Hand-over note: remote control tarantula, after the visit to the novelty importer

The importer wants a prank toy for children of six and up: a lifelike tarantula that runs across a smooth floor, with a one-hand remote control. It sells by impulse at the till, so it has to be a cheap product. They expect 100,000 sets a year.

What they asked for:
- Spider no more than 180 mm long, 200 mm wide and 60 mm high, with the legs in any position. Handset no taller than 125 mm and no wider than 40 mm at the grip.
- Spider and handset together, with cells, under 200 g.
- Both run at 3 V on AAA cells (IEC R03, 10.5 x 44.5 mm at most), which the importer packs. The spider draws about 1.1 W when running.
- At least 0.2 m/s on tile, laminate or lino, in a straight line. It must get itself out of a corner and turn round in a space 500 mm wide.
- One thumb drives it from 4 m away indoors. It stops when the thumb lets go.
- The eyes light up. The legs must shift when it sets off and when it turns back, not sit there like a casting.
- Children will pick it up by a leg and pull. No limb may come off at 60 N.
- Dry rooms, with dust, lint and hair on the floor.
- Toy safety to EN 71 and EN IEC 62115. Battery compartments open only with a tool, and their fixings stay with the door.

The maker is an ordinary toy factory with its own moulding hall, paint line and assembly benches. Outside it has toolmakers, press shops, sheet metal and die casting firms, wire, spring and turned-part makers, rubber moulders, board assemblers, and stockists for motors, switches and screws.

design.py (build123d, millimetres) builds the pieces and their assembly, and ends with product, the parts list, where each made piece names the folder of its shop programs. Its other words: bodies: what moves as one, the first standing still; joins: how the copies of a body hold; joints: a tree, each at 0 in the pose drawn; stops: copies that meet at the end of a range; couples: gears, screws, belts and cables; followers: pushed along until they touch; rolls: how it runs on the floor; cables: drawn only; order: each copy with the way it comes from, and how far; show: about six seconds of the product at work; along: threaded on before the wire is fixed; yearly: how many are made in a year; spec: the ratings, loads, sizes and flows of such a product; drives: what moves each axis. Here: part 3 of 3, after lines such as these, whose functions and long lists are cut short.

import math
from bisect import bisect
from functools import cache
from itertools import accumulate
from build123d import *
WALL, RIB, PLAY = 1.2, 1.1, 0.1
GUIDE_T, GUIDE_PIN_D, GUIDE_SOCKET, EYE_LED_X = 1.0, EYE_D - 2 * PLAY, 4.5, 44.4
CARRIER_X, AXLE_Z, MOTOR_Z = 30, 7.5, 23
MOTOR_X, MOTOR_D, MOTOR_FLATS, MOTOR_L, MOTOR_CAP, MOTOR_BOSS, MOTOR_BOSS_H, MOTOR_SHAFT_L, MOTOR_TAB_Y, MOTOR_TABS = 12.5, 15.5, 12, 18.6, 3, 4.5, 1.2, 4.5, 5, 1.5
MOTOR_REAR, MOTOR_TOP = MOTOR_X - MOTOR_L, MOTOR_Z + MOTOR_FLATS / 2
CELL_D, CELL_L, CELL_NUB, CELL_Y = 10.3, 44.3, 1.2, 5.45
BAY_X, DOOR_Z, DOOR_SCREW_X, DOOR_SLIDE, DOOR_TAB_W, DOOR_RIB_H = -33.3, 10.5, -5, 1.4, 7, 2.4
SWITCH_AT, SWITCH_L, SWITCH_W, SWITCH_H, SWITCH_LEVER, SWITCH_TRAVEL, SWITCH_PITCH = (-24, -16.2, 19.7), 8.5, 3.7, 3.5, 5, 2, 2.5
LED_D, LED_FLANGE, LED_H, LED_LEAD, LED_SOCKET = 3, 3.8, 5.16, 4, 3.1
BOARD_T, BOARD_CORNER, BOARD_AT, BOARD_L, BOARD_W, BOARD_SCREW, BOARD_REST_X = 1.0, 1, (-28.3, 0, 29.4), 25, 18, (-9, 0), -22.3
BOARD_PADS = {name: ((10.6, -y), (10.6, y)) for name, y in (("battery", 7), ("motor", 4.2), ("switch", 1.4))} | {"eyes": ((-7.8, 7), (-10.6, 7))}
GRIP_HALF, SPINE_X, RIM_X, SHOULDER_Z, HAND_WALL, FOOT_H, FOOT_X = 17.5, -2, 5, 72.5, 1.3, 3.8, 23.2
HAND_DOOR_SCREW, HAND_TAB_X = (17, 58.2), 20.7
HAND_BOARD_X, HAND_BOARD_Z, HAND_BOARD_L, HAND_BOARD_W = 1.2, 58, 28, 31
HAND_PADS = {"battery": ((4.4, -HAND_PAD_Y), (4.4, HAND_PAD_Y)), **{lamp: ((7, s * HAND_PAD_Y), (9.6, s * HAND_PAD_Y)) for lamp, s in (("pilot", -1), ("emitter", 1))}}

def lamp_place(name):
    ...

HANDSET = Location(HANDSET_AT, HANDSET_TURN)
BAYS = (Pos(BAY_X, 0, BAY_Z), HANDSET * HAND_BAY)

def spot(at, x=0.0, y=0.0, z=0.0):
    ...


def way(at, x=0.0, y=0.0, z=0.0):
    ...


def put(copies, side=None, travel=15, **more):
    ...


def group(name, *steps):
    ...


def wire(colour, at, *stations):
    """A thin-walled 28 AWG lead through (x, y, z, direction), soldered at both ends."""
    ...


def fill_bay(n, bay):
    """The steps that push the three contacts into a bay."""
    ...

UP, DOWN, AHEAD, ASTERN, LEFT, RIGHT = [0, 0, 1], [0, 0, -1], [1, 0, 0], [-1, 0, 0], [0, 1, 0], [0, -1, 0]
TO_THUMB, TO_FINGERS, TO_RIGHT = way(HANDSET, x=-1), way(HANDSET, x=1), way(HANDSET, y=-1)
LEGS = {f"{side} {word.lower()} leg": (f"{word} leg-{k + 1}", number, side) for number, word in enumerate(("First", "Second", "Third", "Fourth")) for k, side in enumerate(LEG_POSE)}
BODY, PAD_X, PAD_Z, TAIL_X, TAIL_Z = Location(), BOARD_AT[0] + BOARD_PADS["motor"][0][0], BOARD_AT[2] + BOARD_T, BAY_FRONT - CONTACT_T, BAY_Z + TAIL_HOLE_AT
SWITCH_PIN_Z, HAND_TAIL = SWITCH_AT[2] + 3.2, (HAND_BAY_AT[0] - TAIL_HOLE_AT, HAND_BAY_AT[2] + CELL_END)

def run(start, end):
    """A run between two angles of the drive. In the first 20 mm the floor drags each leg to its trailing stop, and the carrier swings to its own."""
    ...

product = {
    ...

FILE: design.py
    # Spider: two AAA cells, 3 V, 0.35 A at the motor's rated load and 1 A stalled, to the receiver board, its fuse (holds 0.4 A, trips at 0.8 A) and a main MOSFET (4 A).
    #   Slide switch: two leads; it works that MOSFET's gate and carries no motor current.
    #   Motor: a bridge of four MOSFETs (4 A), two leads to its tags. Eye LED: the decoder's output through 100 ohms, a red and a white lead through the waist,
    #   with a loop of slack in the abdomen, so that the shell can be laid aside.
    #   Decoder: a rail of its own, 2.8 V and 1 mA, behind a Schottky diode and 220 uF, which carry it through the motor's start.
    #   Infrared receiver: soldered in the board, on that rail through 100 ohms and 4.7 uF.
    #   There is no brake, encoder or stop button: the motor stops when the signal ends or the switch opens.
    # Handset, one rail: two AAA cells, 3 V, 0.1 A in pulses, to the board, which carries a 0.2 A fuse, the slide switch and both tactile switches.
    #   Emitter: a transistor through 22 ohms, two leads up the neck. Pilot LED: the encoder's output through 330 ohms, two leads.
    #   The battery leads are 50 mm long, so that they are soldered with board and box side by side; their loops lie under the bay.
    "cables": [
        *(wire(colour, BODY, (TAIL_X, s * CELL_Y, TAIL_Z, ASTERN), (-12.8, s * 7.6, 29, (0, s * 0.3, 1)), (-15, s * 8.4, 35, ASTERN), (PAD_X, y, PAD_Z, DOWN))
          for colour, s, (_, y) in zip(("red", "black"), (-1, 1), BOARD_PADS["battery"])),
        *(wire("green", BODY, (SWITCH_AT[0] - k * SWITCH_PITCH, SWITCH_AT[1], SWITCH_PIN_Z, UP), (-23.5 - k * 2, -12, 33 + k, (0.2, 0.8, 0.8)), (-20.5 - k * 1.5, y - 3, 36.5 + k, (0.5, 1, 0)), (PAD_X, y, PAD_Z, DOWN))
          for k, (_, y) in enumerate(BOARD_PADS["switch"])),
        *(wire(colour, BODY, (PAD_X, y, PAD_Z, UP), (-12.5, y * 1.2, 35.5, AHEAD), (MOTOR_REAR - 0.9, math.copysign(MOTOR_TAB_Y + 0.2, y), 29, DOWN), (MOTOR_REAR - 0.9, math.copysign(MOTOR_TAB_Y, y), MOTOR_Z + 0.8, DOWN))
          for colour, (_, y) in zip(("blue", "yellow"), BOARD_PADS["motor"])),
        *(wire(colour, BODY, (BOARD_AT[0] + x, y, PAD_Z, UP), (-43 - k, 2, 36 + k, (-0.6, -1, 0.2)), (-41 - k, -6 - k, 38.5, (1, -0.3, 0.3)), (-33, k, 41 + k, (0.5, 1, 0)),
               (-26, 7.5 - k, 41 + k, AHEAD), (-14, 7.5 - k, 40 + k / 2, (1, 0, -0.2)), (-4, 6.8 - k, 32 + k / 2, (1, 0.1, -0.8)), (4, 7.2 - k, 27.8 + k, (1, 0, -0.15)), (14, 7 - k, 27.4 + 1.3 * k, (1, 0, -0.1)),
               (27, 6.4 - k, 26.3, AHEAD), (37.5, 6.4 - k, 26.2, AHEAD), (40.4, 5.6 - k, 23, (0.2, -0.4, -1)), (EYE_LED_X - 0.25, 1.25 - 2.5 * k, 18.6, (1, -0.5, -0.4)))
          for k, (colour, (x, y)) in enumerate(zip(("red", "white"), BOARD_PADS["eyes"]))),
        *(wire(colour, HANDSET, (HAND_TAIL[0], -math.copysign(CELL_Y, y), HAND_TAIL[1], DOWN), (5, -y * 0.5, 38.5, DOWN), (4.8, -y * 0.92, 35.5, (0, -y / 8, 0)), (4.6, -y * 1.35, 38.5, UP),
               (4.6, -y * 1.35, 58, UP), (HAND_BOARD_X, -y, HAND_BOARD_Z + x, ASTERN)) for colour, (x, y) in zip(("black", "red"), HAND_PADS["battery"])),
        *(wire(colour, HANDSET, (HAND_BOARD_X, -y, HAND_BOARD_Z + x, AHEAD), (7, lane + s * 3, 70, (0, y / 8, 1)), (4.5, lane, 75, (-0.6, 0, 1)), (2, lane, 84, UP), (4.5, lane, 93, (0.4, 0, 1)),
               (*spot(lamp_place(lamp), 0, lead * 1.25, -LED_LEAD), way(lamp_place(lamp), z=1)))
          for lamp, s in (("pilot", 1), ("emitter", -1)) for colour, lead, lane, (x, y) in zip(("red", "black"), (-s, s), (s * 0.6, s * 1.8), HAND_PADS[lamp])),
    ],
    # Leads are soldered before the shell and the handset are closed, and gears, trunnion and collar are greased as they go in; neither has a step
    "order": [
        put("Chassis-1"),
        *fill_bay(1, BAYS[0]),
        put("Slide switch-1, Switch lever-1", UP),
        put("Gear pin-1", UP), put("First gear-1", UP),
        group("carrier", put("Carrier top-1"), group("spindle", put("Spindle-1"), put("Pinion-2", DOWN)), put("@spindle", DOWN, 25)), put("@carrier", DOWN, 35),
        # The carrier is still open, so an anvil backs the spindle from below; the hollow punch lands on the spindle's top, which sets the end float
        put("Spur gear-1", UP),
        group("axle", put("Axle-1"), put("Axle crown-1", RIGHT, 20),
              group("drive wheel", put("Drive wheel-1"), put("Tyre-1", RIGHT)), put("@drive wheel", RIGHT),
              group("free wheel", put("Free wheel-1"), put("Tyre-2", LEFT)), put("@free wheel", LEFT)),
        put("@axle", DOWN, 20), put("Carrier bottom-1", DOWN), put("Screw-8, Screw-9", DOWN),
        group("motor", put("Motor-1, Motor shaft-1"), put("Pinion-1", AHEAD)), put("@motor", UP, 20),
        put("Gear cover-1", UP, 20), put("Screw-5, Screw-6", UP),
        group("receiver", put("Receiver board-1"), put("Infrared receiver-1", UP)), put("@receiver", UP), put("Screw-7", UP),
        put(", ".join([*(copy for copy, _, _ in LEGS.values()), "Left palp-1", "Right palp-1"]), UP, 20),
        group("back", put("Upper shell-1"), put("Dome-1", DOWN, 35), group("eyes", put("Light guide-1"), put("Eye LED-1", DOWN)), put("@eyes", DOWN, 20)),
        put("@back", UP, 40), put("Screw-1, Screw-2, Screw-3, Screw-4", DOWN, 30),
        put("Cell-1, Cell-2", DOWN, 25),
        group("door", put("Battery door-1"), put("Idler-1", LEFT), put("Idler pin-1", LEFT), put("Idler-2", RIGHT), put("Idler pin-2", RIGHT)),
        put("@door", path=[[DOOR_SLIDE - PLAY, 0, 0], [0, 0, -20]]), put("Door screw-1", DOWN),
        group("handset",
              put("Handset left half-1"), put("Dowel-1, Dowel-2", TO_RIGHT),
              group("transmitter", put("Handset board-1"), put("Slide switch-2, Switch lever-2", TO_THUMB), put("Tactile switch-1, Tactile button-1", TO_THUMB), put("Tactile switch-2, Tactile button-2", TO_THUMB)),
              group("battery box", put("Battery box-1"), *fill_bay(2, BAYS[1])),
              put("@transmitter, @battery box", TO_RIGHT, 40),  # wired together on the bench
              put("Thumb control-1", TO_RIGHT, 30), put("Pilot LED-1, Infrared emitter-1", TO_RIGHT),
              put("Handset right half-1", TO_RIGHT, 30), put("Screw-10, Screw-11", TO_RIGHT),
              put("Cell-3, Cell-4", TO_FINGERS, 25),
              put("Handset door-1", path=[[0, 0, 4], way(HANDSET, x=25)], turn={"at": spot(HANDSET, HAND_TAB_X + RIB, 0, FOOT_H + 1), "axis": way(HANDSET, y=1), "angle": 12}),
              put("Door screw-2", TO_FINGERS)),
        put("@handset", UP, 120),
    ],
    "show": [
        {"move": {"handset": 15}, "seconds": 0.4},
        {"light": True, "seconds": 0.2},
        *run(0, 720), *run(720, -720), *run(-720, 0),
        {"move": {"thumb control": 0, "handset": 0}, "seconds": 0.5},
    ],
    "spec": {"grams": 153, "volts": 3, "watts": 1.1},
}
